Subject: Floor-standing potting machine for two-part resin

Hello,

We build dispensing equipment for firms that pot sensors and small power supplies. Many still mix by hand and get bubbles and wrong ratios. We want a floor-standing gantry machine that meters, mixes and pours two-part resin into parts lying on an open table. We expect to build 120 a year.

Travel is 600 mm across, 700 mm front to back and 100 mm up and down, at 500 mm/s level and 200 mm/s vertically. The head must take 5 kg of added equipment, and the table 50 kg spread over it. The table top should stand 650 to 850 mm high. The first job is a housing of 88 x 48 mm, 74 mm over its side lugs and 19 mm high, at least six to a load.

Resin is up to 5 Pa·s with filler that settles; hardener is up to 0.5 Pa·s. We need up to 12 cc/s of resin, at ratios from 1:1 to 10:1 by volume. One fill is at least 15 litres of resin and 10 of hardener, kept mixed and free of air. It must not drip between shots. The components may meet only in the disposable static mixer: bell inlet of 15.9 mm bore, 18.5 mm rim, 163 mm long, 7/8-9 nut. The pouring end must clean with solvent without being taken apart.

Supply is a 220 V, 16 A socket, 1.6 kW at most, and air at 5 to 7 bar. Apart from its mains lead, the machine must fit 1850 mm wide, 1450 deep and 1500 high. It must weigh under 400 kg empty and roll across a level floor. The emergency stop must take power off every motor, and the head must not drop.

We have machining, sheet-metal, welding and assembly shops. Regular suppliers do castings, forgings, mouldings, extrusions, spinnings, bent tube, sintered and printed parts, circuit boards and coatings.

Regards

# The design

## What the brief asks of the machine

Two jobs pull against each other. The gantry wants light moving parts. The resin wants short, wide lines: at 12 cc/s and 5 Pa·s, a 10 mm bore loses 128·5·12e-6/(π·0.010⁴) = 2.4 bar per metre. The load cases are 5 kg on the head at 500 mm/s, 500 N on the table, full vacuum on the tanks, and a power cut with the head raised.

## Where the table, bridge and tanks go

| Choice | Taken | Rejected, and why |
|---|---|---|
| Front-to-back motion | Bridge moves over a fixed table | Moving table: 700 work + 700 travel = 1400 mm, leaving 50 of 1450 for frame and connections |
| Tanks | Right of the table | Behind it: 1150 + 344 mm over the tank's ring = 1494 mm. Overhead: a 435 mm tank above a gantry whose hoses reach 1350 breaks the height limit |
| Level drives | Toothed belts | A screw of 10 mm lead needs 3000 rpm at 500 mm/s, too fast for a stepper |
| Bridge drive | One motor, cross shaft, two belts | Two steppers without encoders can lose steps separately and rack the bridge |

The cabinet is 1450 x 1150 mm. Switchgear lies under the table, and the resin pumps lie in the tanks' bay, behind a welded bulkhead. The uprights pass through two slots, so the Y rails lie under the deck, out of the resin.

## Force on each axis

I take 2 m/s² and estimated masses.

| Axis | Needs | Has |
|---|---|---|
| Y | 36 kg x 2 + 25 N drag = 97 N | 150 N running; 50 mm a motor turn, 600 rpm |
| X | 14 kg x 2 + 15 N = 43 N | 105 N; 72 mm a turn, 417 rpm |
| Z | 8 kg x (9.81 + 2) = 94 N | 180 N, set by the belt; 24 mm a turn through 3:1 |

All three use 57 mm steppers of 2 N m. The Z motor has a spring brake of 3 N m, worth 2π·3/0.024 = 785 N at the belt against 78 N of weight.

The beam is a hollow extrusion, 772 mm between uprights, with two 15 mm rails. Counting only its front and rear walls (12 x 98³/12 = 0.94e6 mm⁴), the 14 kg carriage bends it by 137·772³/(48·70 000·0.94e6) = 0.02 mm. Both rail seats are milled in one set-up. The Y rails lie on milled beds that stand on jack screws, so weld distortion in the frame does not reach them.

## Metering, and keeping A from B

Each component has a gear pump of 6 cc a turn, so 120 rpm gives 12 cc/s and the two speeds set the ratio. A piston doser would stop to refill. At 30 bar the pump needs 3e6·6e-6/2π = 2.9 N m; its drive is rated at 10.

At the head, each side has its own valve. A 20 mm air piston gives 157 N at 5 bar. The rod closes upward in a PTFE seat, then rises 1 to 4 mm further. With a 3.97 mm rod, that draws back 12 to 50 mm³ and stops the drip. Separate passages run to the end of the nose. Solvent and then air enter behind each valve.

## Hoses that may not bend below 100 mm

The resin hoses are braided PTFE, of bore 10 and 7, for bend radii of at least 100 and 75 mm. In the chains, 60 mm links turning at most 34 degrees give a radius of 60/(2 sin 17°) = 103 mm. Between the two chains there is no room for such a bend, so the resin runs there in rigid pipes. At the 35 bar relief setting the larger has a hoop stress of 3.5·10.5/(2·1.5) = 12 MPa. Air tubes, flush tubes and motor leads share the chains.

## Tanks that degas and stir

The tanks are 280 and 220 mm across. To the upper float they hold about 19 and 12 litres. A 1.9 mm wall suits full vacuum: the larger shell buckles at about 0.92·193 000·(1.9/139)^2.5/(365/139) = 1.5 MPa, against 0.1. An anchor sweeps the cone and the lower wall at 8 mm, and pitched paddles turn with it at 45 rpm. Funnels feed in from the side through valves, so refilling does not need the lid off.

## Pieces, materials and processes

At 120 a year I use stock, sheet and machining. Only the extruded sections and the spinnings need tools of their own.

| Pieces | Material | Process, and what it asks |
|---|---|---|
| Frame tubes | S235, 40 mm wide, mostly square | Sawn square, MIG welded, powder coated |
| Skins, doors, hood, covers | DC01 | Laser, brake; inside radius mostly one thickness |
| Deck, tank deck | S235 plate | Laser; deck countersunk |
| Rail beds, uprights, saddles, manifold | 6061-T6 | Milled, from two to four sides, the manifold from six; the Z saddle black anodised |
| Beam, work rails | 6063 | Extruded, sawn, machined |
| Cross shaft | C45 | Turned; milled flats |
| Tank shells, bottoms, lids, stirrers, funnels | 304 | Rolled, spun, laser cut or turned; mostly TIG welded |
| Return pipes | 304 | Bent, one radius of 25 mm |
| Valve bodies, rods, nose | 303 | Milled or turned |
| Valve seats; pistons; mixer nut | PTFE; brass; acetal | Turned |
| Work tray | Phenolic laminate | Milled, eight nests |
| Desk overlay, belt guard | Acrylic | Laser |

The deck is 4.76 mm plate. Under 500 N it sags 0.2 mm between its bearers, and the bearers, with the packers welded on them, sag about 0.25 mm themselves.

Guides, motors, reducers, pumps, bearings, belts, chains, fittings and switchgear are bought.

## Stopping safely

The stop button, or either open door, trips a safety relay. It drops two contactors in series, which feed the 48 V drive supply and all mains motors. The fan runs on 24 V that the relay also cuts. The Z brake sets and the valves shut. A timer lifts the brake only 2 s after the drive supply is up.

## Building and servicing

1. Weld and coat the frame; fit feet, castors, vacuum pump and resin pumps.
2. Fit cross shaft, Y belts, beds and rails, then the wired backplate.
3. Lower the hood; bolt on uprights and beam; clamp the Y belts with the bridge square.
4. Add Z unit, valves and deck; lay the chains and fit the return pipes.
5. Fit tank deck and tanks; lay hoses and leads; hang the doors.

The wide door lifts off for the switchgear. Two screwed covers at the rear open to the vacuum pump and the hardener pump, and the narrow door to the resin pump.

## Check against the brief

The model that follows does not yet have the table's guard, the head's gas spring and overrun past the rated travel. All three hold up its release.

| Target | Verdict |
|---|---|
| 600 x 700 x 100 mm | Drawn so, but not assured: the buffers touch at the rated ends, with no overrun, so tolerances can shorten the travel. Shorter buffers, or stops set further out, must give some before release |
| 500 and 200 mm/s | To be tested; the drive forces suffice by calculation |
| 5 kg on head, 50 kg on table | Met by calculation for drives, beam and deck; the head's guides and joints to be tested |
| Table 650 to 850 mm high | Met, 770 |
| Six housings | Met, eight |
| 12 cc/s at 5 Pa·s | To be tested: the line is estimated at 28 bar, and the pumps stop at 30. A pump may also starve while its tank is under full vacuum. If it does, the tank must be vented while pouring and degassed in between |
| Ratio 1:1 to 10:1 | The pump speeds cover it; accuracy to be tested with the filled resin, also as the filler wears the gears. If a pump meters well only from 10 rpm, or 1 cc/s, the total at 10:1 cannot fall below 11 cc/s |
| 15 and 10 litres | Met, about 19 and 12 |
| Kept mixed and free of air | To be tested |
| Given mixer and nut | Thread met, 7/8-9. A 15.9 mm spigot would have no clearance in the 15.9 mm bore, so it is turned to 15.8 mm. That the mixer's rim seals is to be tested |
| Air at 5 to 7 bar | To be tested at 5 |
| No drip; solvent cleaning | To be tested. The buyer has still to name the solvent: if it is flammable, extraction and ignition protection round nose, pot, motors and valves have to be worked out |
| A and B meet only in the mixer | Separate passages as drawn, but not shown yet: the check valves must be tested to seal where the shared flush enters each side |
| 16 A, 1.6 kW | 16 A met, about 8 A running; power is estimated at 1.6 kW with no margin, to be measured. If it is higher, the PLC must rest the vacuum pump during pouring |
| 1850 x 1450 x 1500 mm | Met without the table's guard, about 1700 x 1260 x 1360 over X chain, suction lever, pendant cradle, air hose and hose crown; with it, still to be worked out |
| Under 400 kg | Estimated at 280 to 320 dry, without the table's guard. To be weighed with it |
| Rolls on a level floor | To be tested: 320 kg on four castors is 80 kg each on average, but a frame that rocks on two opposite corners puts 160 on each, and 400/2 = 200 at the weight limit. So they have nylon wheels and are rated 200 kg |
| Stop; head holds | Missed if the Z belt breaks; the rest to be tested. The stop cuts every drive, pump and stirrer, and the cabinet's 3 W fan. The brake holds through the Z belt, so a broken belt would drop the head. A gas spring from carriage to head must hold it up then, and even when aged be stronger than the head weighed with its 5 kg, estimated at 78 N; its place and mounts, and the Z forces with it, have to be worked out |
| Cost | Not costed |

Weak spots I accept, except the last:

- The steppers have no encoders, so a lost step shows only at the next homing.
- The bridge's first mode is estimated at 25 to 30 Hz, so it needs gentle ramps.
- The tip's lowest point is 43 mm above the deck; flat parts need the rails or a riser.
- The tank lids have no switch. Eye nuts could be undone by hand over a running stirrer, so four plain M10 nuts hold each lid: only a spanner opens it, which makes it a fixed guard. The mains plug must be pulled before they are undone.
- The open table leaves the moving bridge unguarded. Fixed screens, a roof and a front door must close it off; their size and weight have to be worked out within the brief's limits. The door must stay locked until the bridge has coasted to rest and, while open, keep gantry, resin pumps and valves off through a safety relay of its own, so that stirrers and vacuum pump run on during loading.

design.py (build123d, millimetres) builds the pieces and their assembly, and ends with product, the parts list, where each made piece names the folder of its shop programs. Its other words: bodies: what moves as one, the first standing still; joins: how the copies of a body hold; joints: a tree, each at 0 in the pose drawn; stops: copies that meet at the end of a range; couples: gears, screws, belts and cables; cables: drawn only; order: each copy with the way it comes from, and how far; show: about six seconds of the product at work; carries: the load of its use; yearly: how many are made in a year; spec: the ratings, loads, sizes and flows of such a product; drives: what moves each axis; tools: tool points with their payload. Part 1 of 6:

FILE: design.py
"""Floor-standing gantry potting machine for two-part resin, 600 x 700 x 100 mm of travel."""
from contextlib import contextmanager
from itertools import cycle
from math import asin, ceil, cos, pi, radians, sin, tan

from build123d import *


RIGHT, LEFT, BACK, FRONT, UP, DOWN = (1, 0, 0), (-1, 0, 0), (0, 1, 0), (0, -1, 0), (0, 0, 1), (0, 0, -1)
CUT = Mode.SUBTRACT
BOTH = (-1, 1)

# ---- Stock
THIN, SKIN, SHEET, STOUT, BRACKET = 0.91, 1.21, 1.52, 1.9, 2.66
PLATE_3, PLATE_5, PLATE_6, PLATE_8, PLATE_10, PLATE_13, PLATE_16 = 3.04, 4.76, 6.35, 7.94, 9.53, 12.7, 15.88
TUBE, TUBE_WALL, HEAVY_WALL, TUBE_R = 40, 2, 3, 4

# ---- Threads: ISO metric coarse, ISO 228 pipe threads, and the 7/8-9 UNC of a bell-inlet mixer
G18, G14, G34, MIXER_THREAD = 9.73, 13.16, 26.44, 22.2
PITCH = {3: 0.5, 4: 0.7, 5: 0.8, 6: 1, 8: 1.25, 10: 1.5, 16: 2, 22: 1, G18: 0.907, G14: 1.337, G34: 1.814, MIXER_THREAD: 2.822}
CLEAR = {3: 3.4, 4: 4.5, 5: 5.5, 6: 6.6, 10: 11}
SINK = {3: 6.5, 4: 7.8, 5: 9.5, 6: 11}
CAP_HEAD = {3: (5.5, 2.5), 4: (7, 3), 5: (8.5, 4), 6: (10, 5), 10: (16, 8)}
BUTTON_HEAD = {3: (5.7, 2), 4: (7.6, 2.5), 5: (9.5, 3), 6: (10.5, 4)}
NUT = {4: (7, 3.2), 6: (10, 5.2), 10: (16, 8.4), 16: (24, 14.8)}
CLINCH = {4: (5.4, 7.9, 2), 5: (6.4, 8.7, 2), 6: (8.7, 11, 4)}  # hole, body, height
RIVET_NUT = {5: (7, 5.5, 11.5), 6: (9, 7, 14.5)}  # hole, and the depths between which it has thread
STUD_HOLE, STANDOFF_HOLE = 3.99, 4.2  # for a clinch stud M4 and a clinch standoff M3

# ---- Cabinet
WIDTH, DEPTH, TABLE_W = 1450, 1150, 930
SKIN_Z, SILL_Z, SKIRT_Z, FRAME_Z = 80, 82, 670, 765
BAY_FRAME_Z, HEADER_H = 747, 100
TABLE_X, MID_Y = TABLE_W / 2, DEPTH / 2
TABLE_Z, BAY_Z = FRAME_Z + PLATE_5, BAY_FRAME_Z + PLATE_3
SILL_TOP = SILL_Z + TUBE
FLOOR_Z, PAD_Z = SILL_TOP + SHEET, SILL_Z - PLATE_8
RUNNER_L, TABLE_SILL_L, BAY_SILL_L = DEPTH - 2 * TUBE, TABLE_W - 2 * TUBE, WIDTH - TABLE_W - TUBE
BAY_SILL_X = TABLE_W + BAY_SILL_L / 2
BAY_RUNNER_X, BEARER_X, BEARER_H = 1042, 223, 30
BEARER_Z = FRAME_Z - PLATE_10 - BEARER_H / 2
RUNNER_HOLES = (-500, -160, 160, 500)
HOOD_GAP, HOOD_HOLE, WASHER_T = 3, 9.5, 2  # the hood bears on the frame's front, and clears its sides by one gap and its rear by two
HOOD_D = DEPTH + 2 * HOOD_GAP
FOOT_AT, CASTER_AT, CASTER_HOLES = (20, 29), (172, 46), (44, 72)
WIDE_DOOR, NARROW_DOOR, DOOR_Z = (172, 762), (1066, 1356), (120, 564)
DOOR_GAP, DOOR_DEEP, DOOR_SWING, NOTICE_AT = 2, 13, 105, (919, 454)
PIVOT = (NARROW_DOOR[1] - 10, 6)
CATCH_X, CATCH_Z, CATCH_DEEP, DOOR_SENSOR_X = (300, 634, 1110), 541, 15, (467, 1160)
DOOR_PINS = [(x, 7) for x in CATCH_X[:2]]
PULL, PULL_CUT = (110, 42), (102, 34)
PULL_SPREAD, PULL_Z, NARROW_PULL_X = 360, 464, 1135
SERVICE_X, SERVICE_Z, SERVICE = (300, 1170), 390, (380, 380)
SERVICE_SCREWS = (SERVICE[0] + 24, SERVICE[1] - 80)
FAN_AT, FAN_HOLES = (170, 520), 105
MAINS_AT, AIR_AT, FILTER_AT, PENDANT_GLAND_AT = (600, 200), (980, 630), (820, 560), (150, 560)
VENTS_AT, EXHAUST_AT = ((1020, 630), (1060, 630)), (550, 260)
REAR_GLANDS = (MAINS_AT, AIR_AT, *VENTS_AT)
GROMMET_HOLE, HOSE_HOLE, VACUUM_HOSE = 36, 26, 21
BULKHEAD_X, BULKHEAD_TOP, BULKHEAD_HOSES = TABLE_W - TUBE, 735, (345, 520)
ENTRY_AT, ENTRY_CUT, ENTRY_SCREWS, ENTRY_PITCH = (277, 352), (76, 64), (92, 60), 12
ENTRY_HOLES = [(ENTRY_PITCH * (i - 2.5), ENTRY_PITCH * (2 - j)) for j in range(5) for i in range(6)]

# ---- Table
SLOT_X, SLOT_END = (47, 80), 55
DECK_W, DECK_SCREWS = TABLE_W - 2 * SLOT_X[1] - HOOD_GAP, (-310, 0, 310)
CROSS_SLOT_Y, CROSS_SLOT_L = (96, 1102), 610
WORK_RAIL_H, WORK_RAIL_STEP, WORK_RAIL_LIP = 35, 27, 6
TONGUE_W, TONGUE_H, TONGUE_GAP = 4.3, 2, 8
TRAY, TRAY_X, TRAY_Y, TRAY_PLAY = (128, 636, 15), 254.5, 535, 0.5
NESTS, NEST_PITCH, NEST, CHANNEL = 8, 77, (88.5, 48.5, 8), (16, 4)
WORK_RAIL_X, WORK_RAIL_Y = (*[TRAY_X + s * ((TRAY[0] + TRAY_PLAY) / 2 - WORK_RAIL_LIP) for s in BOTH], 630), (46, 1134)
TRAY_PIN_D, TRAY_PIN_DEEP = 5, 9
TRAY_PIN_Y = TRAY_Y + (TRAY[1] + TRAY_PIN_D) / 2
STRIP_W, STRIP_LEG, STRIP_Z = 46, 17, FRAME_Z - 10.5  # too near the deck for a finger to pass

# ---- Console
CONSOLE_Z, SLOPE, SLOPE_L, CONSOLE_D = 810, 24, 258, 305
CONSOLE_X = (TABLE_W + HOOD_GAP + SKIN, WIDTH + HOOD_GAP + SKIN)
RIDGE_Y, RIDGE_Z = SLOPE_L * cos(radians(SLOPE)) - SKIN, CONSOLE_Z + SLOPE_L * sin(radians(SLOPE))
DESK = Plane((0, -SKIN, CONSOLE_Z), RIGHT, (0, -sin(radians(SLOPE)), cos(radians(SLOPE))))
OVERLAY_S, OVERLAY_T = (48, 212), 2
SCREEN_AT, SCREEN, SCREEN_CUT = (1088, 131), (200, 146), (192, 138)
BUTTON_X, BUTTON_S, BUTTON_HOLE = (1264, 1332), (100, 168), 22.3  # IEC 60947-5-1 mounting hole
LAMP_AT, LAMP_HOLES = (1410, 270), 38
CRADLE_X, CRADLE_Z, CRADLE_W, CRADLE_D, CRADLE_H, CRADLE_SCREW = 1366, 677, 102, 44, 46, (25, 14)

# ---- Guides, motors and belts
RAIL_W, RAIL_PITCH, GUIDE_H, BLOCK_L, BLOCK_HOLES, BLOCK_PITCH = 15, 60, 28, 61, 26, 64  # HGR15 with HGH15CA
NEMA23, NEMA34 = (56.4, 47.14, 38.1, 8), (86, 69.6, 73, 14)  # frame, hole square, pilot, shaft
HTD = {3: (0.38, 1.2, 15), 5: (0.57, 1.7, 15)}  # by pitch: pitch line over the pulley, back of the belt, width
HUB_L, PULLEY_GAP, MOTOR_SOCKET = 7, 1, 58
BELT_MID = {p: HUB_L + 1.5 + HTD[p][2] / 2 for p in HTD}
MOTOR_TEETH, STAGE_TEETH, Y_TEETH = 24, 48, 20
BACK_3M = MOTOR_TEETH * 3 / (2 * pi) - HTD[3][0] + HTD[3][1]
BACK_5M = Y_TEETH * 5 / (2 * pi) - HTD[5][0] + HTD[5][1]
WIDE_GROOVE, NARROW_GROOVE, CLAMP_HEEL, FLAT_W, SLEEVE_BORE = (20, 3.4, 2.1), (21, 1.9, 1.2), 9, 8, 5.2
WIDE_GROOVES, NARROW_GROOVES = [(0, 5 * k) for k in range(-3, 4)], [(3 * k, -2) for k in range(-3, 4)]
BELT_SQUEEZE, WIDE_CHANNEL = 0.2, 18
CLAMP_GAP = {p: HTD[p][1] - BELT_SQUEEZE for p in HTD}
SEAT_6002, SEAT_688, SEAL_SEAT = 31.99, 15.99, 8.92  # press seats of 6002 and 688 bearings and of a 4 x 9 lip seal
JOURNAL_6002, JOURNAL_688, IDLER_PLAY = 15.01, 7.98, 0.3  # m5 and f7
STOP_D, RAIL_STOP_H = 15, 8
STOP_REACH = (BLOCK_PITCH + BLOCK_L + STOP_D) / 2
SENSOR_HOLES, SENSOR_LEAD, FLAG_HOLES, CLAMP_HOLES = (9, 3.5), 16, (5, 11), (5, 13)

# ---- Y axis
BRIDGE_Y, Y_RANGE = 970, (-660, 40)
Y_MID = BRIDGE_Y + sum(Y_RANGE) / 2
Y_RAIL_X, Y_RAIL_L, Y_RAIL_Z = 110, 870, 726
BED_SCREWS = (-390, -270, -90, 90, 270, 390)
BED_LIFT, BED_JACKS, BED_SHIFT, BED_SHOULDER, BED_SINK = 2, 26, 3, 3, 6.5
BED_BEARER_Z, FOOT_Z = Y_RAIL_Z - PLATE_13 - BED_LIFT - TUBE / 2, Y_RAIL_Z + GUIDE_H
FOOT_RELIEF, FOOT_RELIEF_U, POST_SINK, BELT_PHASE = 2, -19, 6, 5
Y_BELT_X, SHAFT_Y, SHAFT_Z, Y_IDLER_Y, STAGE_L = 157, 70, 697, 1090, 115
PILLOW_X, PILLOW_HOLES, PILLOW_D = 186, 46, 52
POST_H, POST_W, POST_L, POST_HOLES = FOOT_Z - SHAFT_Z - BACK_5M, 34, 36, (26, 25)
Y_MOTOR_X, Y_MOTOR_SCREWS = BEARER_X + TUBE / 2, 44
TENSION_SCREWS, TENSION_L = (-72, -40), 90
BUFFER_X, BUFFER = 162, (20, 25)
BUFFER_Y = [BRIDGE_Y + end + s * (POST_L / 2 + BUFFER[1]) for end, s in zip(Y_RANGE, BOTH)]

# ---- Bridge and X axis
BEAM_L, BEAM_Z, BRIDGE_TOP, UPRIGHT_D = 772, 982, 1116, 110
UPRIGHT_X, UPRIGHT_Z = TABLE_X - BEAM_L / 2 - PLATE_16 / 2, FOOT_Z + PLATE_10
UPRIGHT_SCREWS, UPRIGHT_DOWELS = (-40, 0, 40), (-20, 20)
COVER_SCREW_Z, SHELF_SCREW_Z = (782, 978), (897, 932)
BEAM_FACE, BEAM_H, BEAM_FIN, BEAM_LIP, BEAM_WEB, BEAM_WALL = -15, 98, 114, 26, 8, 4
BEAM_SCREWS, BEAM_DOWELS = [(y, z) for y in (-3, 47) for z in (8, 90)], [(-11, 8), (-11, 90)]
X_RAIL_Z, X_RAIL_L = (34, 105), 700
RAIL_PAD, RAIL_LEDGE, HAND_HOLE, HAND_HOLE_X = 2, 4, (80, 36, 12), 264
RAIL_SEATS = [(z - RAIL_W / 2, z + RAIL_W / 2 + 3) for z in X_RAIL_Z]
HEAD_X, X_RANGE = 183, (-18, 582)
X_BELT_Y, X_MOTOR_X, X_IDLER_X, X_PLATE_HOLES = 22, 335, -367, (84, 24)
X_BELT_Z = BEAM_H + PLATE_5 + PULLEY_GAP + BELT_MID[3]
FACE_STRIP_Z, FACE_SCREWS, FACE_STANDOFF = (40, 96), (760, 25), 38
HOOD_POSTS, HOOD_STANDOFF, HOOD_SCREWS, HOOD_SCREW_Z = [(-12, 24), (12, 24)], 30, (-280, 0, 280), 78
GUARD_T = 8
SADDLE_W, SADDLE_T, SADDLE_RIB, ARM_U = 104, 8, 16, -42
SADDLE_Y = BRIDGE_Y + BEAM_FACE - GUIDE_H
SADDLE_Z, RIB_HALF = (14, 127), (4.5, 6.5)
SADDLE_GAPS = [(SADDLE_Z[0] - 2, X_RAIL_Z[0] - RIB_HALF[0]), (X_RAIL_Z[0] + RIB_HALF[0], X_RAIL_Z[1] - RIB_HALF[1]), (X_RAIL_Z[1] + RIB_HALF[1], SADDLE_Z[1] + 2)]
SADDLE_SCREWS = [(u, z) for u in (-35, 37) for z in X_RAIL_Z]
X_SENSOR_Z, ARM_SCREW_Z = 69, 119.5
X_MOTOR_LEAD, X_SENSOR_LEAD, BEAM_LEAD_D = (291, BEAM_H - MOTOR_SOCKET), (HEAD_X + X_RANGE[0] - SENSOR_LEAD - TABLE_X, 58), 11

# ---- Z axis
HEAD_Z, Z_RANGE = 1115, (-50, 50)
COLUMN_Y, COLUMN_W, COLUMN_Z = SADDLE_Y - SADDLE_RIB, 86, (-132, 128)
Z_HOOD_FRONT, Z_COVER_FRONT, Z_COVER_SCREWS = -50, -48.5, 68
Z_RATIO, Z_GEAR_L, Z_SHAFT, Z_RIB_W = 3, 50, 12, 8
Z_RAIL_U, Z_RAIL_L, Z_BELT_U, Z_MOTOR_Z, Z_IDLER_Z = 24, 256, -14, 88, -116
Z_SENSOR_AT, SLIDE_SCREWS = (-34, 25), (-39, -20, 0, 39)
COLUMN_SCREWS = {-1: (-65, 50), 1: (-65, 25, 105)}
LEAD_HOLE, LEAD_HOLE_AT = 60, (1, 72)
SLIDE_W, SLIDE_Z = 104, (-126, 64)
Z_SADDLE_Y = COLUMN_Y - PLATE_10 - GUIDE_H
SLIDE_Y = Z_SADDLE_Y - SADDLE_RIB - PLATE_13

# ---- Energy chains
LINK, CHAIN_H, CHAIN_W, CHAIN_PLATE, CHAIN_SCREWS = 60, 48, 77, 4, 46
RUN_W = CHAIN_W - 2 * CHAIN_PLATE - 1
Y_CHAIN_X, TROUGH_Z, TROUGH_Y, Y_BEND_Y, Y_RUN_LINKS = 976.5, 726, (385, 1105), 995, 10
SHELF_Z = TROUGH_Z + LINK / sin(radians(15))
X_CHAIN_Y, CHAIN_TRAY_Z, X_BEND_X, X_RUN_LINKS = 1074, 1016, 72, 11
X_LOOP_TURNS, Y_LOOP_TURNS = (154, 120, 87, 53, 28, 19, 0), (165, 135, 105, 75, 45, 15, 0)  # the X loop is eased to the resin hoses' radius
X_SHELF_Z = CHAIN_TRAY_Z + sum(LINK * sin(radians(a)) for a in X_LOOP_TURNS)
X_LOOP_END = X_BEND_X + sum(LINK * cos(radians(a)) for a in X_LOOP_TURNS)
CHAIN_TRAY_X, CHAIN_TRAY_SCREWS, CHAIN_FOOT = (-385, 275), (-340, -60, 220), 12

# ---- Dispense valve
VALVE, VALVE_U, VALVE_Z = 30, 15.5, 1072
BODY_H, LANTERN_H, CYLINDER_H, INLET_Z = 40, 27, 40, 16
LANTERN_SPIGOT, ROD_D, PISTON_THREAD, STOP_THREAD = 6, 3.97, 8, 14.5
PISTON_H, PISTON_RING_Z, CYLINDER_MOUTH, CYLINDER_DEEP = 18, 10, (21, 13), 31
WAIST = [(ROD_D, 4), (2.4, 5.5), (2.4, 11), (ROD_D, 12.5)]
MANIFOLD, MANIFOLD_SCREWS, MIXER_V = (66, 66, 26), (56, 14), 28
VALVE_Y = SLIDE_Y - MANIFOLD[1] + VALVE / 2
LANTERN_SCREWS, AIR_PORTS = (6, 19), (10, 27)
TIE_SCREWS, BODY_SCREWS = [(11, 11), (-11, -11)], (12, 20)
AIR_BORE, VALVE_LIFT, PASSAGE, NOSE_PORT, NOSE_SCREW = 20, 6, 4.8, 4.5, 15
ROD_BORE, SEAT_BORE, SEAL, FLUSH_V = 4.2, 3.95, (9, 4), 22
LANTERN_PILOT, BODY_SEAL_DEEP = (SEAL_SEAT - 0.05, 2), 6.2
VALVE_SIDES, RESIN_HOSE = {"valve A": 1, "valve B": -1}, {1: 13, -1: 10}
NIPPLE_L, MIXER_L, NUT_FLATS, NUT_FLATS_H = (42, 10), 163, 27, 14
NOSE_NECK, NOSE_SEAT, NOSE_L = 8.5, 20, 24
NUT_HOLE, NUT_CORE, NUT_THREAD, NUT_RELIEF, NUT_DEEP = 13.5, 19.2, 13, (22.6, 17.5), 18

# ---- Resin lines: smooth PTFE hoses with one stainless braid, of bore 10 and 7, for 100 bar and bends of radius 100 and 75 at least
HOSE_BEND, HOSE_LANE, HOSE_FAN = 105, {1: 21, -1: 8}, 19
HOSE_TURN_Z, HOSE_RISER_Y, HOSE_RUN_Z, HOSE_LOOP = 450, (375, 250, 430), -4, (-88, 180)
# No hose bends as tightly as the way from the Y chain to the X chain: there the resin runs in pipes on a stay
RESIN_PIPE, PIPE_WALL, PIPE_BEND, PIPE_LEAD = {1: 12, -1: 10}, 1.5, 25, 58
PIPE_START, PIPE_END = {1: (25, -55, 11), -1: (8, -55, -11)}, {1: 44, -1: 16}  # from the Y chain's mouth, and behind the X chain's middle
PIPE_STAY_AT, PIPE_STAY, PIPE_STAY_HOLES = (935, 957), (42, 48, 86), [(-32, -14), (-32, 14)]
HOSE_END_NUT, HOSE_END_HEX, HOSE_END_L = {1: (22, 15), -1: (19, 15)}, (4, 8), 40  # ISO 8434-1, 12L and 10L

# ---- Tanks and pumps
TANK_X, TANK_SIZES = 1204, ("Large", "Small")  # resin A, hardener B
TANK_AT, TANK_R, LID_Z, LID_TURN, PORT_TURN = ((TANK_X, 495), (TANK_X - 7, 965)), (140, 110), (933, 913), -8, 10
LID_BORE, LID_RIM, EAR_OUT, EAR_TURN = 42, 16, 25, (-27, -45)
SHELL_H, CONE_H, CONE_RIM, OUTLET_D, OUTLET_L = 350, 60, 15, 36, 25
RING_W, RING_SCREW_OUT, SEAL_BORE, SEAL_GROOVE, KNUCKLE_R = 32, 23, (290, 230), (5.4, 3.1), 10
SEAL_R = [(bore + SEAL_GROOVE[0]) / 2 for bore in SEAL_BORE]
PORT_DROP, PORT_D, FUNNEL_OUT, TEE_RUN, TEE_BRANCH, PIPE_IN = 40, 27, 125, 44, 37, 13
LOCK_NUT, PORT_NECK = (34, 8), 13
FUNNEL_D, FUNNEL_H, FUNNEL_WALL_H, FUNNEL_T, FUNNEL_R, SPIGOT_H = (195, 165), 94, 42, 0.91, 3, 26
COCK_L, BALL_Z, PIPE_BORE = 76, 45, 19
VACUUM_AT, VENT_AT, GAUGE_AT, SIGHT_AT = ((120, 0), (90, 0)), ((-106, -40), (-84, -24)), (34, -80), (-38, -80)
FLOAT_AT = (-20, 88)
PEDESTAL_D, PEDESTAL_H, GEARHEAD, GEARHEAD_H = 75, 58, 90, 68
GEARHEAD_AT, GEARHEAD_BOSS, GEARHEAD_SHAFT, GEARHEAD_HOLES = (0, 18), 34, 38, 73.5  # a 5GU gearhead: its shaft is off the centre of its 104 bolt circle
PEDESTAL_SCREWS, PEDESTAL_BORE, PEDESTAL_WEB, PEDESTAL_NOSE, PLATE_SPIGOT, STIR_BEARINGS = (48, 28), 42, 24, 25, 3, (-15, -6, 3)
PEDESTAL_FOOT, PEDESTAL_GROOVE, KEY, KEY_FLOOR = 39, (34, 2.7, 1.5), (16, 5), 4.5
STIR_SHAFT_Z, STIR_JOURNAL_Z, COUPLING_Z, COUPLING_SCREWS = (-410, 27), -27, 29, (-14, 14)
PADDLE_Z, ANCHOR_TOP, ANCHOR_W, ANCHOR_GAP = (-300, -170), (-220, -340), 20, 8
TANK_FLOOR = -PLATE_10 - SHELL_H - CONE_RIM - CONE_H
DECK_GROMMETS = [(1083, 835), (1130, 730), (1185, 730), (1240, 730), (1100, 330), (1375, 1030)]
PUMP_X, PUMP_Y, PUMP_AXIS, PUMP_SPAN, PUMP_FOOT = 1122, (295, 765), 62, 84, (24, 70)
PUMP_BASE, PUMP_BASE_HOLES = (120, 140), (96, 120)
PUMP_BASE_Z = FLOOR_Z + SKIN + PLATE_10
PUMP_Z = PUMP_BASE_Z + PUMP_AXIS

# ---- Electrics, air and vacuum behind the doors, and the flush behind the console
PANEL_X, PANEL_Y, PANEL, PANEL_FEET = 467, 300, (560, 400), (-220, 0, 220)
HANGER_L, HANGER_SCREW_Z = 230, 390
HANGER_Z = BEARER_Z - (BEARER_H + HANGER_L) / 2
DIN_Z, DIN_L, DIN_SCREWS, DRIVER_Z, DUCT_Z = 335, 520, (-245, 0, 245), 110, 228
SHORT_DIN_Z, SHORT_DIN_L, SHORT_DIN_SCREWS, BOARD_Z = 62, 134, (-60, 60), 158
SMALL_DRIVERS, LARGE_DRIVERS, CARD_U, BOARD_U = (-10, 36, 82), (150, 220), -88, -208
SMALL_DRIVER, LARGE_DRIVER, CARD = (34, 118, 76, 112), (52, 150, 97, 139), (96, 150, 30, 140)  # width, height, depth, holes
STRIP_POLES, STRIP_PITCH, CARD_STRIPS, PLC_MORE_POLES = 4, 24, 2, 5
EARTH_AT, FLOOR_EARTH, HOOD_EARTH, DECK_EARTH, DOOR_EARTHS = (262, 280), (800, 200), (0, 65), (1100, 680), ((720, 250), (1310, 250))
BOARD, BOARD_HOLES, BOARD_T, BOARD_LIFT = (134, 70), (124, 60), 1.6, 12 - STOUT
PLUG_U, PLUG_V = [12 * k for k in range(-4, 5)], 26
VACUUM_PUMP_AT, VACUUM_PUMP_HOLES, TRAP_V, PUMP_MOUNT = (300, 950), (130, 200), -85, (20, 15)
POT_AT, POT_D, POT_HOLES, POT_LID = (1340, 730), 124, 156, 44
AIR_VALVES_AT, FLUSH_VALVES_AT, AIR_VALVE_HOLES, SOLENOID_PITCH = (1010, 540), (1375, 890), 96, 24
VACUUM_PUMP_FEET = [(VACUUM_PUMP_AT[0] + i * VACUUM_PUMP_HOLES[0] / 2, VACUUM_PUMP_AT[1] + j * VACUUM_PUMP_HOLES[1] / 2) for i in BOTH for j in BOTH]
AIR_VALVE_FEET = [(AIR_VALVES_AT[0] + i * AIR_VALVE_HOLES / 2, AIR_VALVES_AT[1]) for i in BOTH]
FLUSH_FEET = [(x, y + i * holes / 2) for (x, y), holes in ((POT_AT, POT_HOLES), (FLUSH_VALVES_AT, AIR_VALVE_HOLES)) for i in BOTH]
FLOOR_NUTS = [
    *[(PANEL_X + u, PANEL_Y + 35) for u in PANEL_FEET],
    *[(PUMP_X + i * PUMP_BASE_HOLES[0] / 2, y + j * PUMP_BASE_HOLES[1] / 2) for y in PUMP_Y for i in BOTH for j in BOTH],
    *VACUUM_PUMP_FEET,
    *AIR_VALVE_FEET,
]


# ================================================================ Features, used inside BuildPart

def at(point=(0, 0, 0), z=UP, x=None):
    """The place at point whose own z and x run the ways given."""
    return Location(Plane(point, x or (BACK if abs(Vector(z).X) > 0.99 else RIGHT), z))


def grid(dx, dy, z=0, centre=(0, 0)):
    return [(centre[0] + i * dx / 2, centre[1] + j * dy / 2, z) for i in BOTH for j in BOTH]


def polar(r, angle, z=0):
    return (r * cos(radians(angle)), r * sin(radians(angle)), z)


def span(size, centre=0):
    return (centre - size / 2, centre + size / 2)


def block(x, y, z, mode=Mode.ADD):
    """A box between the limits given for each axis."""
    with Locations((sum(x) / 2, sum(y) / 2, sum(z) / 2)):
        Box(*(abs(b - a) for a, b in (x, y, z)), mode=mode)


def rod(d, length, start=(0, 0, 0), way=UP, mode=Mode.ADD):
    with Locations(at(start, way)):
        Cylinder(d / 2, length, align=(Align.CENTER, Align.CENTER, Align.MIN), mode=mode)


def outline(corners):
    """A sketch through corners (u, v), or (u, v, radius) where they are rounded."""
    points = [c[:2] for c in corners]
    if sum(a[0] * b[1] - a[1] * b[0] for a, b in zip(points, points[1:] + points[:1])) < 0:
        points.reverse()
    with BuildSketch() as sketch:
        Polygon(*points, align=None)
        for corner in corners:
            if len(corner) > 2 and corner[2]:
                fillet(sketch.vertices().sort_by_distance((*corner[:2], 0))[0], corner[2])
    return sketch.sketch


def rounded(w, h, r, centres=((0, 0),)):
    with BuildSketch() as sketch:
        with Locations(*[c[:2] for c in centres]):
            RectangleRounded(w, h, r)
    return sketch.sketch


def slots(length, width, centres, turn=0):
    with BuildSketch() as sketch:
        with Locations(*[c[:2] for c in centres]):
            SlotOverall(length, width, rotation=turn)
    return sketch.sketch


def octagon(size, corner):
    a, b = size / 2, size / 2 - corner
    return outline([(a, b), (b, a), (-b, a), (-a, b), (-a, -b), (-b, -a), (b, -a), (a, -b)])


def prism(sketch, axis, limits, mode=Mode.ADD):
    """Extrudes a sketch along an axis; it is drawn in (y, z), (x, z) or (x, y)."""
    plane, way = {"x": (Plane.YZ, RIGHT), "y": (Plane.XZ, BACK), "z": (Plane.XY, UP)}[axis]
    extrude(Pos(Vector(way) * min(limits)) * (plane * sketch), abs(limits[1] - limits[0]), dir=way, mode=mode)


def hexagon(flats, length, start=(0, 0, 0), way=UP, mode=Mode.ADD):
    with BuildSketch() as sketch:
        RegularPolygon(flats / 2, 6, major_radius=False)
    extrude(at(start, way) * sketch.sketch, length, dir=way, mode=mode)


def turned(corners, place=Location(), mode=Mode.ADD):
    """Revolves corners (diameter, z) or (diameter, z, radius) about the z of place."""
    section = Plane.XZ * outline([(c[0] / 2, *c[1:]) for c in corners])
    revolve(place * section, Axis.Z.located(place), mode=mode)


def sheet_faces(points, t, r):
    """Corners of both faces of bent sheet: one runs through points, the other lies t to its left."""
    ways = [(Vector(b) - Vector(a)).normalized() for a, b in zip(points, points[1:])]
    near, far = [], []
    for point, a, b in zip(points, ways[:1] + ways, ways + ways[-1:]):
        shift = Vector(-a.Y - b.Y, a.X + b.X) * (t / (1 + a.dot(b)))
        turn = a.cross(b).Z
        radii = (0, 0) if abs(turn) < 1e-6 else (r + t, r) if turn > 0 else (r, r + t)
        near.append((*point, radii[0]))
        far.append((point[0] + shift.X, point[1] + shift.Y, radii[1]))
    return near, far


def folded(points, t, r=None):
    """The section of bent sheet, with an inside radius of one thickness unless r is given."""
    near, far = sheet_faces(points, t, r or t)
    return outline(near + far[::-1])


def pan(w, h, deep, t):
    """A sheet on z = 0 with four edges folded up and relieved corners."""
    for axis, across, along in (("y", w, h), ("x", h, w)):
        prism(folded([(-across / 2, deep), (-across / 2, 0), (across / 2, 0), (across / 2, deep)], t), axis, span(along - 4 * t))


def drill(d, points, depth, face=UP, blind=False):
    """Holes into the face that looks the way given; blind ones end in the drill's point."""
    with Locations(*[at(p, face) for p in points]):
        Cylinder(d / 2, depth, align=(Align.CENTER, Align.CENTER, Align.MAX), mode=CUT)
        if blind:
            with Locations((0, 0, -depth)):
                Cone(0, d / 2, d / 2 / tan(radians(70)), align=(Align.CENTER, Align.CENTER, Align.MAX), mode=CUT)


def core(d):
    """The stock tap drill for a thread; 31/32 inch for G3/4."""
    return 24.606 if d == G34 else round(d - PITCH[d], 1)


def tap(d, points, depth, face=UP, blind=False):
    drill(d, points, depth, face)
    if blind:
        drill(core(d), points, depth + 3 * PITCH[d], face, blind=True)


def dowel_holes(d, points, depth, face=UP):
    """Blind, and reamed to a press fit."""
    drill(d - 0.02, points, depth, face)
    drill(d - 0.2, points, depth + 0.5, face, blind=True)


def counterbore(d, points, depth, sunk, face=UP):
    drill(CLEAR[d], points, depth, face)
    drill(SINK[d], points, sunk, face)


def countersink(d, points, depth, face=UP):
    """For the head of an ISO 10642 screw."""
    drill(CLEAR[d], points, depth, face)
    with Locations(*[at(p, face) for p in points]):
        Cone(d / 2, 1.12 * d, 0.62 * d, align=(Align.CENTER, Align.CENTER, Align.MAX), mode=CUT)


def tube(axis, length, h=TUBE, wall=TUBE_WALL):
    prism(rounded(TUBE, h, TUBE_R), axis, span(length))
    prism(rounded(TUBE - 2 * wall, h - 2 * wall, TUBE_R - wall), axis, span(length), CUT)


def rail_holes(length):
    count = int((length - 14) // RAIL_PITCH) + 1
    return [(k - (count - 1) / 2) * RAIL_PITCH for k in range(count)]


def motor_slots(axis, limits, centre=(0, 0), turn=0):
    """The NEMA 23 face, slotted by 3 mm to tension the belt."""
    prism(slots(41.5, 38.5, [centre], turn), axis, limits, CUT)
    prism(slots(7.5, CLEAR[4], grid(NEMA23[1], NEMA23[1], 0, centre), turn), axis, limits, CUT)


BLOCK_PAIR_HOLES = [p[:2] for s in BOTH for p in grid(BLOCK_HOLES, BLOCK_HOLES, 0, (0, s * BLOCK_PITCH / 2))]
BUTTONS = [(x, s) for x in BUTTON_X for s in BUTTON_S]
EARS = [[polar(r + EAR_OUT, turn + 90 * k) for k in range(4)] for r, turn in zip(TANK_R, EAR_TURN)]
RING_SCREWS = [[polar(r + RING_SCREW_OUT, turn + 90 * k) for k in range(4)] for r, turn in zip(TANK_R, (38, 26))]
NEST_Y = [(k - (NESTS - 1) / 2) * NEST_PITCH for k in range(NESTS)]


# ================================================================ Frame, MIG welded

def make_table_post():
    with BuildPart() as post:
        tube("z", FRAME_Z - SILL_Z)
    return post.part


def make_bay_post():
    with BuildPart() as post:
        tube("z", BAY_FRAME_Z - SILL_Z)
    return post.part


def make_table_sill():
    with BuildPart() as sill:
        tube("x", TABLE_SILL_L)
    return sill.part


def make_front_sill():
    with BuildPart() as sill:
        tube("x", TABLE_SILL_L)
        drill(4.98, [(x - TABLE_X, y - TUBE / 2, TUBE / 2) for x, y in DOOR_PINS], TUBE)
    return sill.part


def make_bay_sill():
    with BuildPart() as sill:
        tube("x", BAY_SILL_L)
    return sill.part


def make_door_sill():
    with BuildPart() as sill:
        tube("x", BAY_SILL_L)
        drill(4.98, [(PIVOT[0] - BAY_SILL_X, PIVOT[1] - TUBE / 2, TUBE / 2)], TUBE)
    return sill.part


def make_runner():
    with BuildPart() as runner:
        tube("y", RUNNER_L)
    return runner.part


def rivet_nut_holes(d, points, face=UP):
    drill(RIVET_NUT[d][0], points, HEAVY_WALL, face)


def make_top_runner():
    with BuildPart() as runner:
        tube("y", RUNNER_L, wall=HEAVY_WALL)
        rivet_nut_holes(5, [(0, y, TUBE / 2) for y in RUNNER_HOLES])
        rivet_nut_holes(5, [(TUBE / 2, y, 0) for y in RUNNER_HOLES], RIGHT)
    return runner.part


def make_motor_bearer():
    with BuildPart() as bearer:
        tube("y", RUNNER_L, BEARER_H, HEAVY_WALL)
        rivet_nut_holes(5, [(TUBE / 2, y - MID_Y, 0) for y in span(Y_MOTOR_SCREWS, SHAFT_Y + STAGE_L)], RIGHT)
        tap(3, [(-TUBE / 2, BRIDGE_Y + Y_RANGE[1] + SENSOR_HOLES[0] - MID_Y, s * SENSOR_HOLES[1]) for s in BOTH], HEAVY_WALL, LEFT)
    return bearer.part


def make_deck_bearer():
    with BuildPart() as bearer:
        tube("y", RUNNER_L, BEARER_H)
    return bearer.part


def make_deck_packer():
    """Lies on a bearer between the cross slots, so that the T-nuts pass its ends."""
    with BuildPart() as packer:
        block(span(16), (CROSS_SLOT_Y[0] + 14, CROSS_SLOT_Y[1] - 14), (-PLATE_10, 0))
    return packer.part


def make_header():
    with BuildPart() as header:
        tube("x", TABLE_SILL_L, HEADER_H, HEAVY_WALL)
        rivet_nut_holes(5, [(x, 0, HEADER_H / 2) for x in DECK_SCREWS])
        heights = span(PILLOW_HOLES, SHAFT_Z - FRAME_Z + HEADER_H / 2)
        rivet_nut_holes(6, [(s * (TABLE_X - PILLOW_X), TUBE / 2, z) for s in BOTH for z in heights], BACK)
    return header.part


def make_bed_bearer():
    with BuildPart() as bearer:
        tube("y", RUNNER_L, wall=HEAVY_WALL)
        rivet_nut_holes(6, [(0, Y_MID - MID_Y + y, TUBE / 2) for y in BED_SCREWS])
        for s in BOTH:
            rivet_nut_holes(6, [(s * TUBE / 2, Y_IDLER_Y - MID_Y + y, SHAFT_Z - BED_BEARER_Z) for y in TENSION_SCREWS], (s, 0, 0))
    return bearer.part


def make_corner_pad():
    with BuildPart() as pad:
        prism(outline([(0, 0, 4), (208, 0, 4), (208, 92, 10), (0, 92, 4)]), "z", span(PLATE_8))
        tap(16, [(*FOOT_AT, PLATE_8 / 2)], PLATE_8)
        tap(6, grid(*CASTER_HOLES, PLATE_8 / 2, CASTER_AT), PLATE_8)
    return pad.part


def make_panel_hanger():
    with BuildPart() as hanger:
        tube("z", HANGER_L)
        rivet_nut_holes(5, [(0, -TUBE / 2, FLOOR_Z + HANGER_SCREW_Z - HANGER_Z)], FRONT)
    return hanger.part


def make_buffer_lug():
    reach = BEARER_X - TUBE / 2 - BUFFER_X
    with BuildPart() as lug:
        prism(outline([(-11, -11, 5), (reach, -11), (reach, 11), (-11, 11, 5)]), "z", (-PLATE_8, 0))
        tap(6, [(0, 0, 0)], PLATE_8)
    return lug.part


def make_tension_lug():
    with BuildPart() as lug:
        prism(outline([(-5, -7), (6, -7, 2), (6, 7, 2), (-5, 7)]), "z", (0, PLATE_6))
        tap(5, [(0, 0, PLATE_6)], PLATE_6)
    return lug.part


def make_pivot_lug():
    with BuildPart() as lug:
        prism(outline([(-15, -PIVOT[1]), (15, -PIVOT[1]), (15, 10, 4), (-15, 10, 4)]), "z", (0, PLATE_6))
        drill(4.98, [(0, 0, PLATE_6)], PLATE_6)
    return lug.part


def door_bracket(hole):
    with BuildPart() as bracket:
        prism(folded([(-45, 0), (-25, 0), (-25, CATCH_DEEP), (12, CATCH_DEEP)], SHEET), "y", span(24))
        drill(hole, [(0, 0, CATCH_DEEP + SHEET)], SHEET)
    return bracket.part


def make_catch_bracket():
    return door_bracket(CLEAR[4])


def make_sensor_bracket():
    return door_bracket(12.3)


def make_floor():
    with BuildPart() as floor:
        block((15, WIDTH - 15), (20, DEPTH - 20), (0, SHEET))
        posts = [(x, y) for x in (TUBE / 2, TABLE_W - TUBE / 2, WIDTH - TUBE / 2) for y in span(DEPTH - TUBE, MID_Y)]
        prism(rounded(TUBE + 10, TUBE + 10, 4, posts), "z", (0, SHEET), CUT)
        drill(CLINCH[5][0], [(*p, SHEET) for p in FLOOR_NUTS], SHEET)
        drill(STUD_HOLE, [(*FLOOR_EARTH, SHEET)], SHEET)
    return floor.part


def make_bulkhead():
    """Parts the switchgear's bay from the tanks' and pumps'. Its seams are closed with sealant, which is left out"""
    under = FRAME_Z - HEADER_H - 1
    half = [(MID_Y - 20, FLOOR_Z), (MID_Y - 20, under), (RUNNER_L / 2 - 1, under, 2), (RUNNER_L / 2 - 1, BULKHEAD_TOP)]
    with BuildPart() as bulkhead:
        prism(outline(half + [(-c[0], *c[1:]) for c in half[::-1]]), "x", (-THIN, 0))
        entry = (ENTRY_AT[0] - MID_Y, ENTRY_AT[1])
        prism(rounded(*ENTRY_CUT, 4, [entry]), "x", (-THIN, 0), CUT)
        drill(CLEAR[4], [(0, y, z) for y, z, _ in grid(*ENTRY_SCREWS, 0, entry)], THIN, RIGHT)
        drill(HOSE_HOLE, [(0, VACUUM_PUMP_AT[1] + TRAP_V - MID_Y, z) for z in BULKHEAD_HOSES], THIN, RIGHT)
    return bulkhead.part


# ================================================================ Black skins and doors

def wrap_skin():
    """A wall over the whole width, its ends folded round the corner posts."""
    prism(folded([(-SKIN, 20), (-SKIN, -SKIN), (WIDTH + SKIN, -SKIN), (WIDTH + SKIN, 20)], SKIN), "z", (SKIN_Z, SKIRT_Z))


def make_front_skin():
    with BuildPart() as skin:
        wrap_skin()
        for x0, x1 in (WIDE_DOOR, NARROW_DOOR):
            prism(rounded(x1 - x0, DOOR_Z[1] - DOOR_Z[0], 1, [((x0 + x1) / 2, sum(DOOR_Z) / 2)]), "y", (-SKIN, 0), CUT)
    return skin.part


def make_rear_skin():
    with BuildPart() as skin:
        wrap_skin()
        for x in SERVICE_X:
            prism(rounded(*SERVICE, 8, [(WIDTH - x, SERVICE_Z)]), "y", (-SKIN, 0), CUT)
            drill(CLINCH[4][0], [(u, 0, z) for u, z, _ in grid(*SERVICE_SCREWS, 0, (WIDTH - x, SERVICE_Z))], SKIN, BACK)
        drill(16.2, [(WIDTH - x, 0, z) for x, z in REAR_GLANDS], SKIN, BACK)
        drill(HOSE_HOLE, [(WIDTH - EXHAUST_AT[0], 0, EXHAUST_AT[1])], SKIN, BACK)
        drill(CLINCH[4][0], [(x, 0, FILTER_AT[1]) for x in span(60, WIDTH - FILTER_AT[0])], SKIN, BACK)
    return skin.part


def make_left_skin():
    with BuildPart() as skin:
        block((-SKIN, 0), (20.5, DEPTH - 20.5), (SKIN_Z, SKIRT_Z))
        prism(slots(86, 5, [(FAN_AT[0], FAN_AT[1] + 9 * k) for k in range(-5, 6)]), "x", (-SKIN, 0), CUT)
        drill(CLEAR[4], [(0, y, z) for y, z, _ in grid(FAN_HOLES, FAN_HOLES, 0, FAN_AT)], SKIN, RIGHT)
    return skin.part


def make_right_skin():
    with BuildPart() as skin:
        block((0, SKIN), (20.5, DEPTH - 20.5), (SKIN_Z, SKIRT_Z))
        drill(16.2, [(SKIN, *PENDANT_GLAND_AT)], SKIN, RIGHT)
    return skin.part


def make_service_cover():
    with BuildPart() as cover:
        prism(rounded(SERVICE[0] + 48, SERVICE[1] + 30, 6), "z", (0, SKIN))
        prism(slots(80, 5, [(100 * i, 14 * j) for i in (-1, 0, 1) for j in range(-4, 5)]), "z", (0, SKIN), CUT)
        drill(CLEAR[4], grid(*SERVICE_SCREWS, SKIN), SKIN)
    return cover.part


def make_wide_door():
    middle, height = sum(WIDE_DOOR) / 2, DOOR_Z[1] - DOOR_Z[0] - 2 * DOOR_GAP
    with BuildPart() as door:
        pan(WIDE_DOOR[1] - WIDE_DOOR[0] - 2 * DOOR_GAP, height, DOOR_DEEP, SKIN)
        prism(rounded(*PULL_CUT, 1, [(x, sum(DOOR_Z) / 2 - PULL_Z) for x in span(PULL_SPREAD)]), "z", (0, SKIN), CUT)
        drill(STUD_HOLE, [(DOOR_EARTHS[0][0] - middle, sum(DOOR_Z) / 2 - DOOR_EARTHS[0][1], SKIN)], SKIN)
        prism(slots(7.5, 5.6, [(x - middle, y + SKIN) for x, y in DOOR_PINS]), "y", (height / 2 - SKIN, height / 2), CUT)
    return door.part


def make_narrow_door():
    middle, height = sum(NARROW_DOOR) / 2, DOOR_Z[1] - DOOR_Z[0] - 2 * DOOR_GAP - 2
    with BuildPart() as door:
        pan(NARROW_DOOR[1] - NARROW_DOOR[0] - 2 * DOOR_GAP, height, DOOR_DEEP, SKIN)
        prism(rounded(*PULL_CUT[::-1], 1, [(NARROW_PULL_X - middle, 0)]), "z", (0, SKIN), CUT)
        drill(STUD_HOLE, [(DOOR_EARTHS[1][0] - middle, sum(DOOR_Z) / 2 - DOOR_EARTHS[1][1], SKIN)], SKIN)
        for s in BOTH:
            drill(5.3, [(PIVOT[0] - middle, s * height / 2, PIVOT[1] + SKIN)], SKIN, (0, s, 0))
    return door.part


# ================================================================ White hood and console

CONSOLE_LINE = [(CONSOLE_D, BAY_Z), (CONSOLE_D, RIDGE_Z), (RIDGE_Y, RIDGE_Z), (-SKIN, CONSOLE_Z), (-SKIN, SKIRT_Z)]
CONSOLE_LINE = [(y, z - SKIRT_Z) for y, z in CONSOLE_LINE]
CHEEK_CORNERS = sheet_faces(CONSOLE_LINE, SKIN, SKIN)[1][1:4]


def desk_cutouts():
    with BuildSketch() as sketch:
        with Locations(SCREEN_AT):
            RectangleRounded(*SCREEN_CUT, 1)
        with Locations(*BUTTONS):
            Circle(BUTTON_HOLE / 2)
    return sketch.sketch


def make_fascia():
    """Front skirt, desk, top and back of the console in one sheet."""
    with BuildPart() as fascia:
        prism(folded(CONSOLE_LINE, SKIN), "x", CONSOLE_X)
        block((-HOOD_GAP - SKIN, CONSOLE_X[0]), (-SKIN, 0), (0, TABLE_Z - SKIRT_Z))
        extrude(Pos(0, 0, -SKIRT_Z) * (DESK * desk_cutouts()), -SKIN, mode=CUT)
        drill(CLEAR[4], grid(LAMP_HOLES, LAMP_HOLES, RIDGE_Z - SKIRT_Z, LAMP_AT), SKIN)
        drill(12, [(*LAMP_AT, RIDGE_Z - SKIRT_Z)], SKIN)  # for the lamp's lead
        drill(CLEAR[4], [(CRADLE_X + s * CRADLE_SCREW[0], 0, CRADLE_Z + CRADLE_SCREW[1] - SKIRT_Z) for s in BOTH], SKIN, BACK)
    return fascia.part


def make_console_cheek():
    with BuildPart() as cheek:
        prism(outline([(CONSOLE_D - SKIN, BAY_Z - SKIRT_Z), *CHEEK_CORNERS, (0, BAY_Z - SKIRT_Z)]), "x", (0, SKIN))
    return cheek.part


def make_right_skirt():
    top = BAY_Z - SKIRT_Z
    with BuildPart() as skirt:
        prism(outline([(HOOD_D, 0), (HOOD_D, top), (CONSOLE_D - SKIN, top), *CHEEK_CORNERS, (0, 0)]), "x", (0, SKIN))
        drill(HOOD_HOLE, [(SKIN, MID_Y + y, BAY_FRAME_Z - TUBE / 2 - SKIRT_Z) for y in RUNNER_HOLES], SKIN, RIGHT)
    return skirt.part


def make_rear_skirt():
    left, table, bay = -HOOD_GAP - SKIN, TABLE_Z - SKIRT_Z, BAY_Z - SKIRT_Z
    with BuildPart() as skirt:
        prism(outline([(left, 0), (CONSOLE_X[1], 0), (CONSOLE_X[1], bay), (CONSOLE_X[0], bay), (CONSOLE_X[0], table), (left, table)]), "y", (0, SKIN))
    return skirt.part


def ledge(drop, rear):
    """The table's edge outside the slot, folded down its side; rear: the way along y to the hood's rear."""
    side = -HOOD_GAP - SKIN
    prism(folded([(SLOT_X[1], 0), (side, 0), (side, -drop)], SKIN), "y", span(HOOD_D, rear * HOOD_GAP))
    block(SLOT_X, span(DEPTH - 2 * SLOT_END), (-SKIN, 0), CUT)


def make_left_ledge():
    with BuildPart() as part:
        ledge(TABLE_Z - SKIRT_Z, 1)
        drill(HOOD_HOLE, [(-HOOD_GAP, y, -PLATE_5 - TUBE / 2) for y in RUNNER_HOLES], SKIN, RIGHT)
    return part.part


def make_right_ledge():
    with BuildPart() as part:
        ledge(TABLE_Z - BAY_FRAME_Z, -1)
    return part.part

TROUGH_NUTS = [(x, Y_BEND_Y - Y_RUN_LINKS * LINK + CHAIN_FOOT - TROUGH_Y[0]) for x in span(CHAIN_SCREWS)]


def make_chain_trough():
    left, right = CONSOLE_X[0] - Y_CHAIN_X, BAY_RUNNER_X - TUBE / 2 - HOOD_GAP - Y_CHAIN_X
    with BuildPart() as trough:
        prism(folded([(left, 38), (left, -STOUT), (right, -STOUT), (right, BAY_Z - TROUGH_Z)], STOUT, 1), "y", (0, TROUGH_Y[1] - TROUGH_Y[0]))
        drill(CLINCH[4][0], [(*p, 0) for p in TROUGH_NUTS], STOUT)
        drill(STUD_HOLE, [(*HOOD_EARTH, 0)], STOUT)
    return trough.part


def make_desk_overlay():
    with BuildPart() as overlay:
        block((0, CONSOLE_X[1] - CONSOLE_X[0]), OVERLAY_S, (0, OVERLAY_T))
        extrude(Pos(-CONSOLE_X[0], 0) * desk_cutouts(), OVERLAY_T, mode=CUT)
    return overlay.part


def make_pendant_cradle():
    x0, x1 = span(CRADLE_W)
    with BuildPart() as cradle:
        prism(folded([(x1 - 14, -CRADLE_D), (x1, -CRADLE_D), (x1, 0), (x0, 0), (x0, -CRADLE_D), (x0 + 14, -CRADLE_D)], BRACKET), "z", (0, CRADLE_H))
        drill(CLEAR[4], [(s * CRADLE_SCREW[0], 0, CRADLE_SCREW[1]) for s in BOTH], BRACKET, BACK)
    return cradle.part


# ================================================================ Table

def make_deck():
    with BuildPart() as deck:
        prism(rounded(DECK_W, DEPTH + HOOD_GAP - 1, 1, [(0, HOOD_GAP / 2)]), "z", (0, PLATE_5))
        prism(slots(CROSS_SLOT_L, 4.8, [(0, y - MID_Y) for y in CROSS_SLOT_Y]), "z", (0, PLATE_5), CUT)
        countersink(5, [(x, y, PLATE_5) for x in DECK_SCREWS for y in span(DEPTH - TUBE)], PLATE_5)
    return deck.part


def work_rail_section(side):
    """A bar with a step for the tray; its lip stands on the side given."""
    corners = [(-6, 0, 0.5), (12, 0, 0.5), (12, WORK_RAIL_H, 1), (WORK_RAIL_LIP, WORK_RAIL_H, 1), (WORK_RAIL_LIP, WORK_RAIL_STEP, 0.3), (-6, WORK_RAIL_STEP, 1)]
    return outline([(side * x, z, r) for x, z, r in corners])


def work_rail(side):
    with BuildPart() as rail:
        prism(work_rail_section(side), "y", WORK_RAIL_Y)
        counterbore(4, [(0, y, WORK_RAIL_STEP) for y in CROSS_SLOT_Y], WORK_RAIL_STEP, 4.5)
        dowel_holes(TRAY_PIN_D, [(0, TRAY_PIN_Y, WORK_RAIL_STEP)], TRAY_PIN_DEEP + 1)
    return rail.part


def make_left_work_rail():
    return work_rail(-1)


def make_right_work_rail():
    return work_rail(1)


def make_t_nut():
    """Its tongue rides in a cross slot, so that a work rail is set from above with one key."""
    with BuildPart() as nut:
        prism(rounded(24, 12, 2), "z", (-8, 0))
        block(span(24), span(TONGUE_W), (0, TONGUE_H))
        block(span(TONGUE_GAP), span(TONGUE_W), (0, TONGUE_H), CUT)
        tap(4, [(0, 0, 0)], 8)
    return nut.part


def make_work_tray():
    with BuildPart() as tray:
        prism(rounded(*TRAY[:2], 5), "z", (0, TRAY[2]))
        prism(rounded(*NEST[:2], 8, [(0, y) for y in NEST_Y]), "z", (TRAY[2] - NEST[2], TRAY[2]), CUT)
        block(span(CHANNEL[0]), span(TRAY[1]), (TRAY[2] - CHANNEL[1], TRAY[2]), CUT)
    return tray.part


def make_slot_strip():
    """The floor of a slot: an angle welded along the runner."""
    with BuildPart() as strip:
        prism(folded([(STRIP_W, 0), (0, 0), (0, -STRIP_LEG)], SHEET), "y", span(RUNNER_L))
    return strip.part


# ================================================================ Y axis, under the deck

def make_rail_bed():
    """Stands on pairs of jack screws and shifts in its slots, so that seat and shoulder are set true."""
    screws_at = [(0, y) for y in BED_SCREWS]
    with BuildPart() as bed:
        block(span(TUBE), span(Y_RAIL_L), (-PLATE_13, BED_SHOULDER))
        block((-RAIL_W / 2, TUBE / 2), span(Y_RAIL_L), (0, BED_SHOULDER), CUT)
        tap(4, [(0, y, 0) for y in rail_holes(Y_RAIL_L)], PLATE_13)
        tap(6, [(x, y, BED_SHOULDER) for x in span(BED_JACKS) for y in BED_SCREWS], PLATE_13 + BED_SHOULDER)
        prism(slots(CLEAR[6] + BED_SHIFT, CLEAR[6], screws_at), "z", (-PLATE_13, 0), CUT)
        prism(slots(SINK[6] + BED_SHIFT, SINK[6], screws_at), "z", (-BED_SINK, 0), CUT)
    return bed.part


FOOT_U = (UPRIGHT_X - Y_RAIL_X - 11, Y_BELT_X - Y_RAIL_X + 20)


def make_foot_plate():
    """The belt post shifts in its slots by one tooth of the belt, so that the bridge is clamped where it stands square."""
    upright, post = UPRIGHT_X - Y_RAIL_X, grid(*POST_HOLES, 0, (Y_BELT_X - Y_RAIL_X, 0))
    with BuildPart() as plate:
        block(FOOT_U, span(UPRIGHT_D), (0, PLATE_10))
        block((FOOT_U[0], FOOT_RELIEF_U), span(UPRIGHT_D), (0, FOOT_RELIEF), CUT)
        counterbore(4, [(*p, PLATE_10) for p in BLOCK_PAIR_HOLES], PLATE_10, 4)
        prism(slots(CLEAR[4] + BELT_PHASE, CLEAR[4], post, 90), "z", (0, PLATE_10), CUT)
        prism(slots(SINK[4] + BELT_PHASE, SINK[4], post, 90), "z", (PLATE_10 - POST_SINK, PLATE_10), CUT)
        countersink(6, [(upright, y, FOOT_RELIEF) for y in UPRIGHT_SCREWS], PLATE_10, DOWN)
        drill(5.02, [(upright, y, PLATE_10) for y in UPRIGHT_DOWELS], PLATE_10)
    return plate.part


def make_belt_post():
    with BuildPart() as post:
        block(span(POST_W), span(POST_L), (-POST_H, 0))
        drill(CLEAR[4], grid(*POST_HOLES), POST_H)
        tap(3, [(POST_W / 2, s * FLAG_HOLES[0], BEARER_Z - FOOT_Z - FLAG_HOLES[1]) for s in BOTH], 6, RIGHT, blind=True)
    return post.part


def make_wide_belt_clamp():
    """Stands on a heel at each side of an HTD 5M belt, whose teeth lie in the grooves."""
    with BuildPart() as clamp:
        block(span(POST_W), span(POST_L), (-PLATE_6, 0))
        block(span(WIDE_CHANNEL), span(POST_L), (-CLAMP_GAP[5], 0), CUT)
        prism(slots(*WIDE_GROOVE[:2], WIDE_GROOVES), "z", (-CLAMP_GAP[5] - WIDE_GROOVE[2], 0), CUT)
        tap(4, grid(*POST_HOLES), PLATE_6)
    return clamp.part


SHAFT_SHOULDER = TABLE_X - PILLOW_X - PLATE_16 / 2 - 0.1
Y_PULLEY_U = TABLE_X - Y_BELT_X - BELT_MID[5]
SHAFT_END, SHAFT_FLAT_R = Y_PULLEY_U + 30, (7, 8.5, 7)
SHAFT_FLATS = (-Y_PULLEY_U - HUB_L / 2, Y_MOTOR_X - PULLEY_GAP - HUB_L / 2 - TABLE_X, Y_PULLEY_U + HUB_L / 2)


def make_cross_shaft():
    half = [(18, SHAFT_SHOULDER), (JOURNAL_6002, SHAFT_SHOULDER), (JOURNAL_6002, SHAFT_END - 0.5), (14, SHAFT_END), (0, SHAFT_END)]
    with BuildPart() as shaft:
        turned([(d, -z) for d, z in half[::-1]] + half)
        for z, r in zip(SHAFT_FLATS, SHAFT_FLAT_R):
            block((r, 10), span(20), span(FLAT_W, z), CUT)
    return shaft.part


def make_pillow_block():
    base = TUBE - SHAFT_Y
    with BuildPart() as pillow:
        block((base, base + PILLOW_D), span(60), (-PLATE_16, 0))
        turned([(0, 0), (SEAT_6002 + 1, 0), (SEAT_6002, -0.5), (SEAT_6002, -9), (28, -9), (28, -PLATE_16), (0, -PLATE_16)], mode=CUT)
        drill(CLEAR[6], [(base + PILLOW_D, y, -PLATE_16 / 2) for y in span(PILLOW_HOLES)], PILLOW_D, RIGHT)
    return pillow.part


def make_y_motor_plate():
    top = BEARER_Z - SHAFT_Z
    with BuildPart() as plate:
        prism(outline([(-36, -33, 4), (36, -33, 4), (36, top + 12, 4), (-36, top + 12, 4)]), "x", (0, PLATE_5))
        motor_slots("x", (0, PLATE_5))
        drill(CLEAR[5], [(PLATE_5, y, top) for y in span(Y_MOTOR_SCREWS)], PLATE_5, RIGHT)
    return plate.part


def make_tension_plate():
    with BuildPart() as plate:
        prism(outline([(-TENSION_L, -14, 2), (14, -14, 6), (14, 14, 6), (-TENSION_L, 14, 2)]), "z", (0, PLATE_6))
        prism(slots(16, CLEAR[6], [(x, 0) for x in TENSION_SCREWS]), "z", (0, PLATE_6), CUT)
        tap(5, [(0, 0, PLATE_6)], PLATE_6)
    return plate.part


IDLER_W = {p: HTD[p][2] + 3 for p in HTD}
COLLAR = {"Y": Y_BELT_X - Y_RAIL_X - TUBE / 2 - PLATE_6 - IDLER_W[5] / 2,
          "X": X_BELT_Z - BEAM_H - IDLER_W[3] / 2,
          "Z": PULLEY_GAP + BELT_MID[3] - IDLER_W[3] / 2}


def idler_sleeve(collar, width):
    """The axle of two 688 bearings. It ends short of them, so that its M5 screw clamps the inner rings and their spacer."""
    top = collar + width - IDLER_PLAY
    with BuildPart() as sleeve:
        turned([(SLEEVE_BORE, 0), (15, 0), (15, collar - 1), (10.4, collar - 1), (10.4, collar), (JOURNAL_688, collar),
                (JOURNAL_688, top - 0.3), (7.4, top), (SLEEVE_BORE, top)])
    return sleeve.part


def make_y_idler_sleeve():
    return idler_sleeve(COLLAR["Y"], IDLER_W[5])


def make_x_idler_sleeve():
    return idler_sleeve(COLLAR["X"], IDLER_W[3])


def make_z_idler_sleeve():
    return idler_sleeve(COLLAR["Z"], IDLER_W[3])


def home_flag(reach):
    with BuildPart() as flag:
        prism(folded([(-SHEET / 2, reach), (-SHEET / 2, 0), (16, 0)], SHEET), "x", span(20))
        drill(CLEAR[3], [(s * FLAG_HOLES[0], FLAG_HOLES[1], SHEET) for s in BOTH], SHEET)
    return flag.part


def make_short_flag():
    return home_flag(20)


def make_long_flag():
    return home_flag(35)
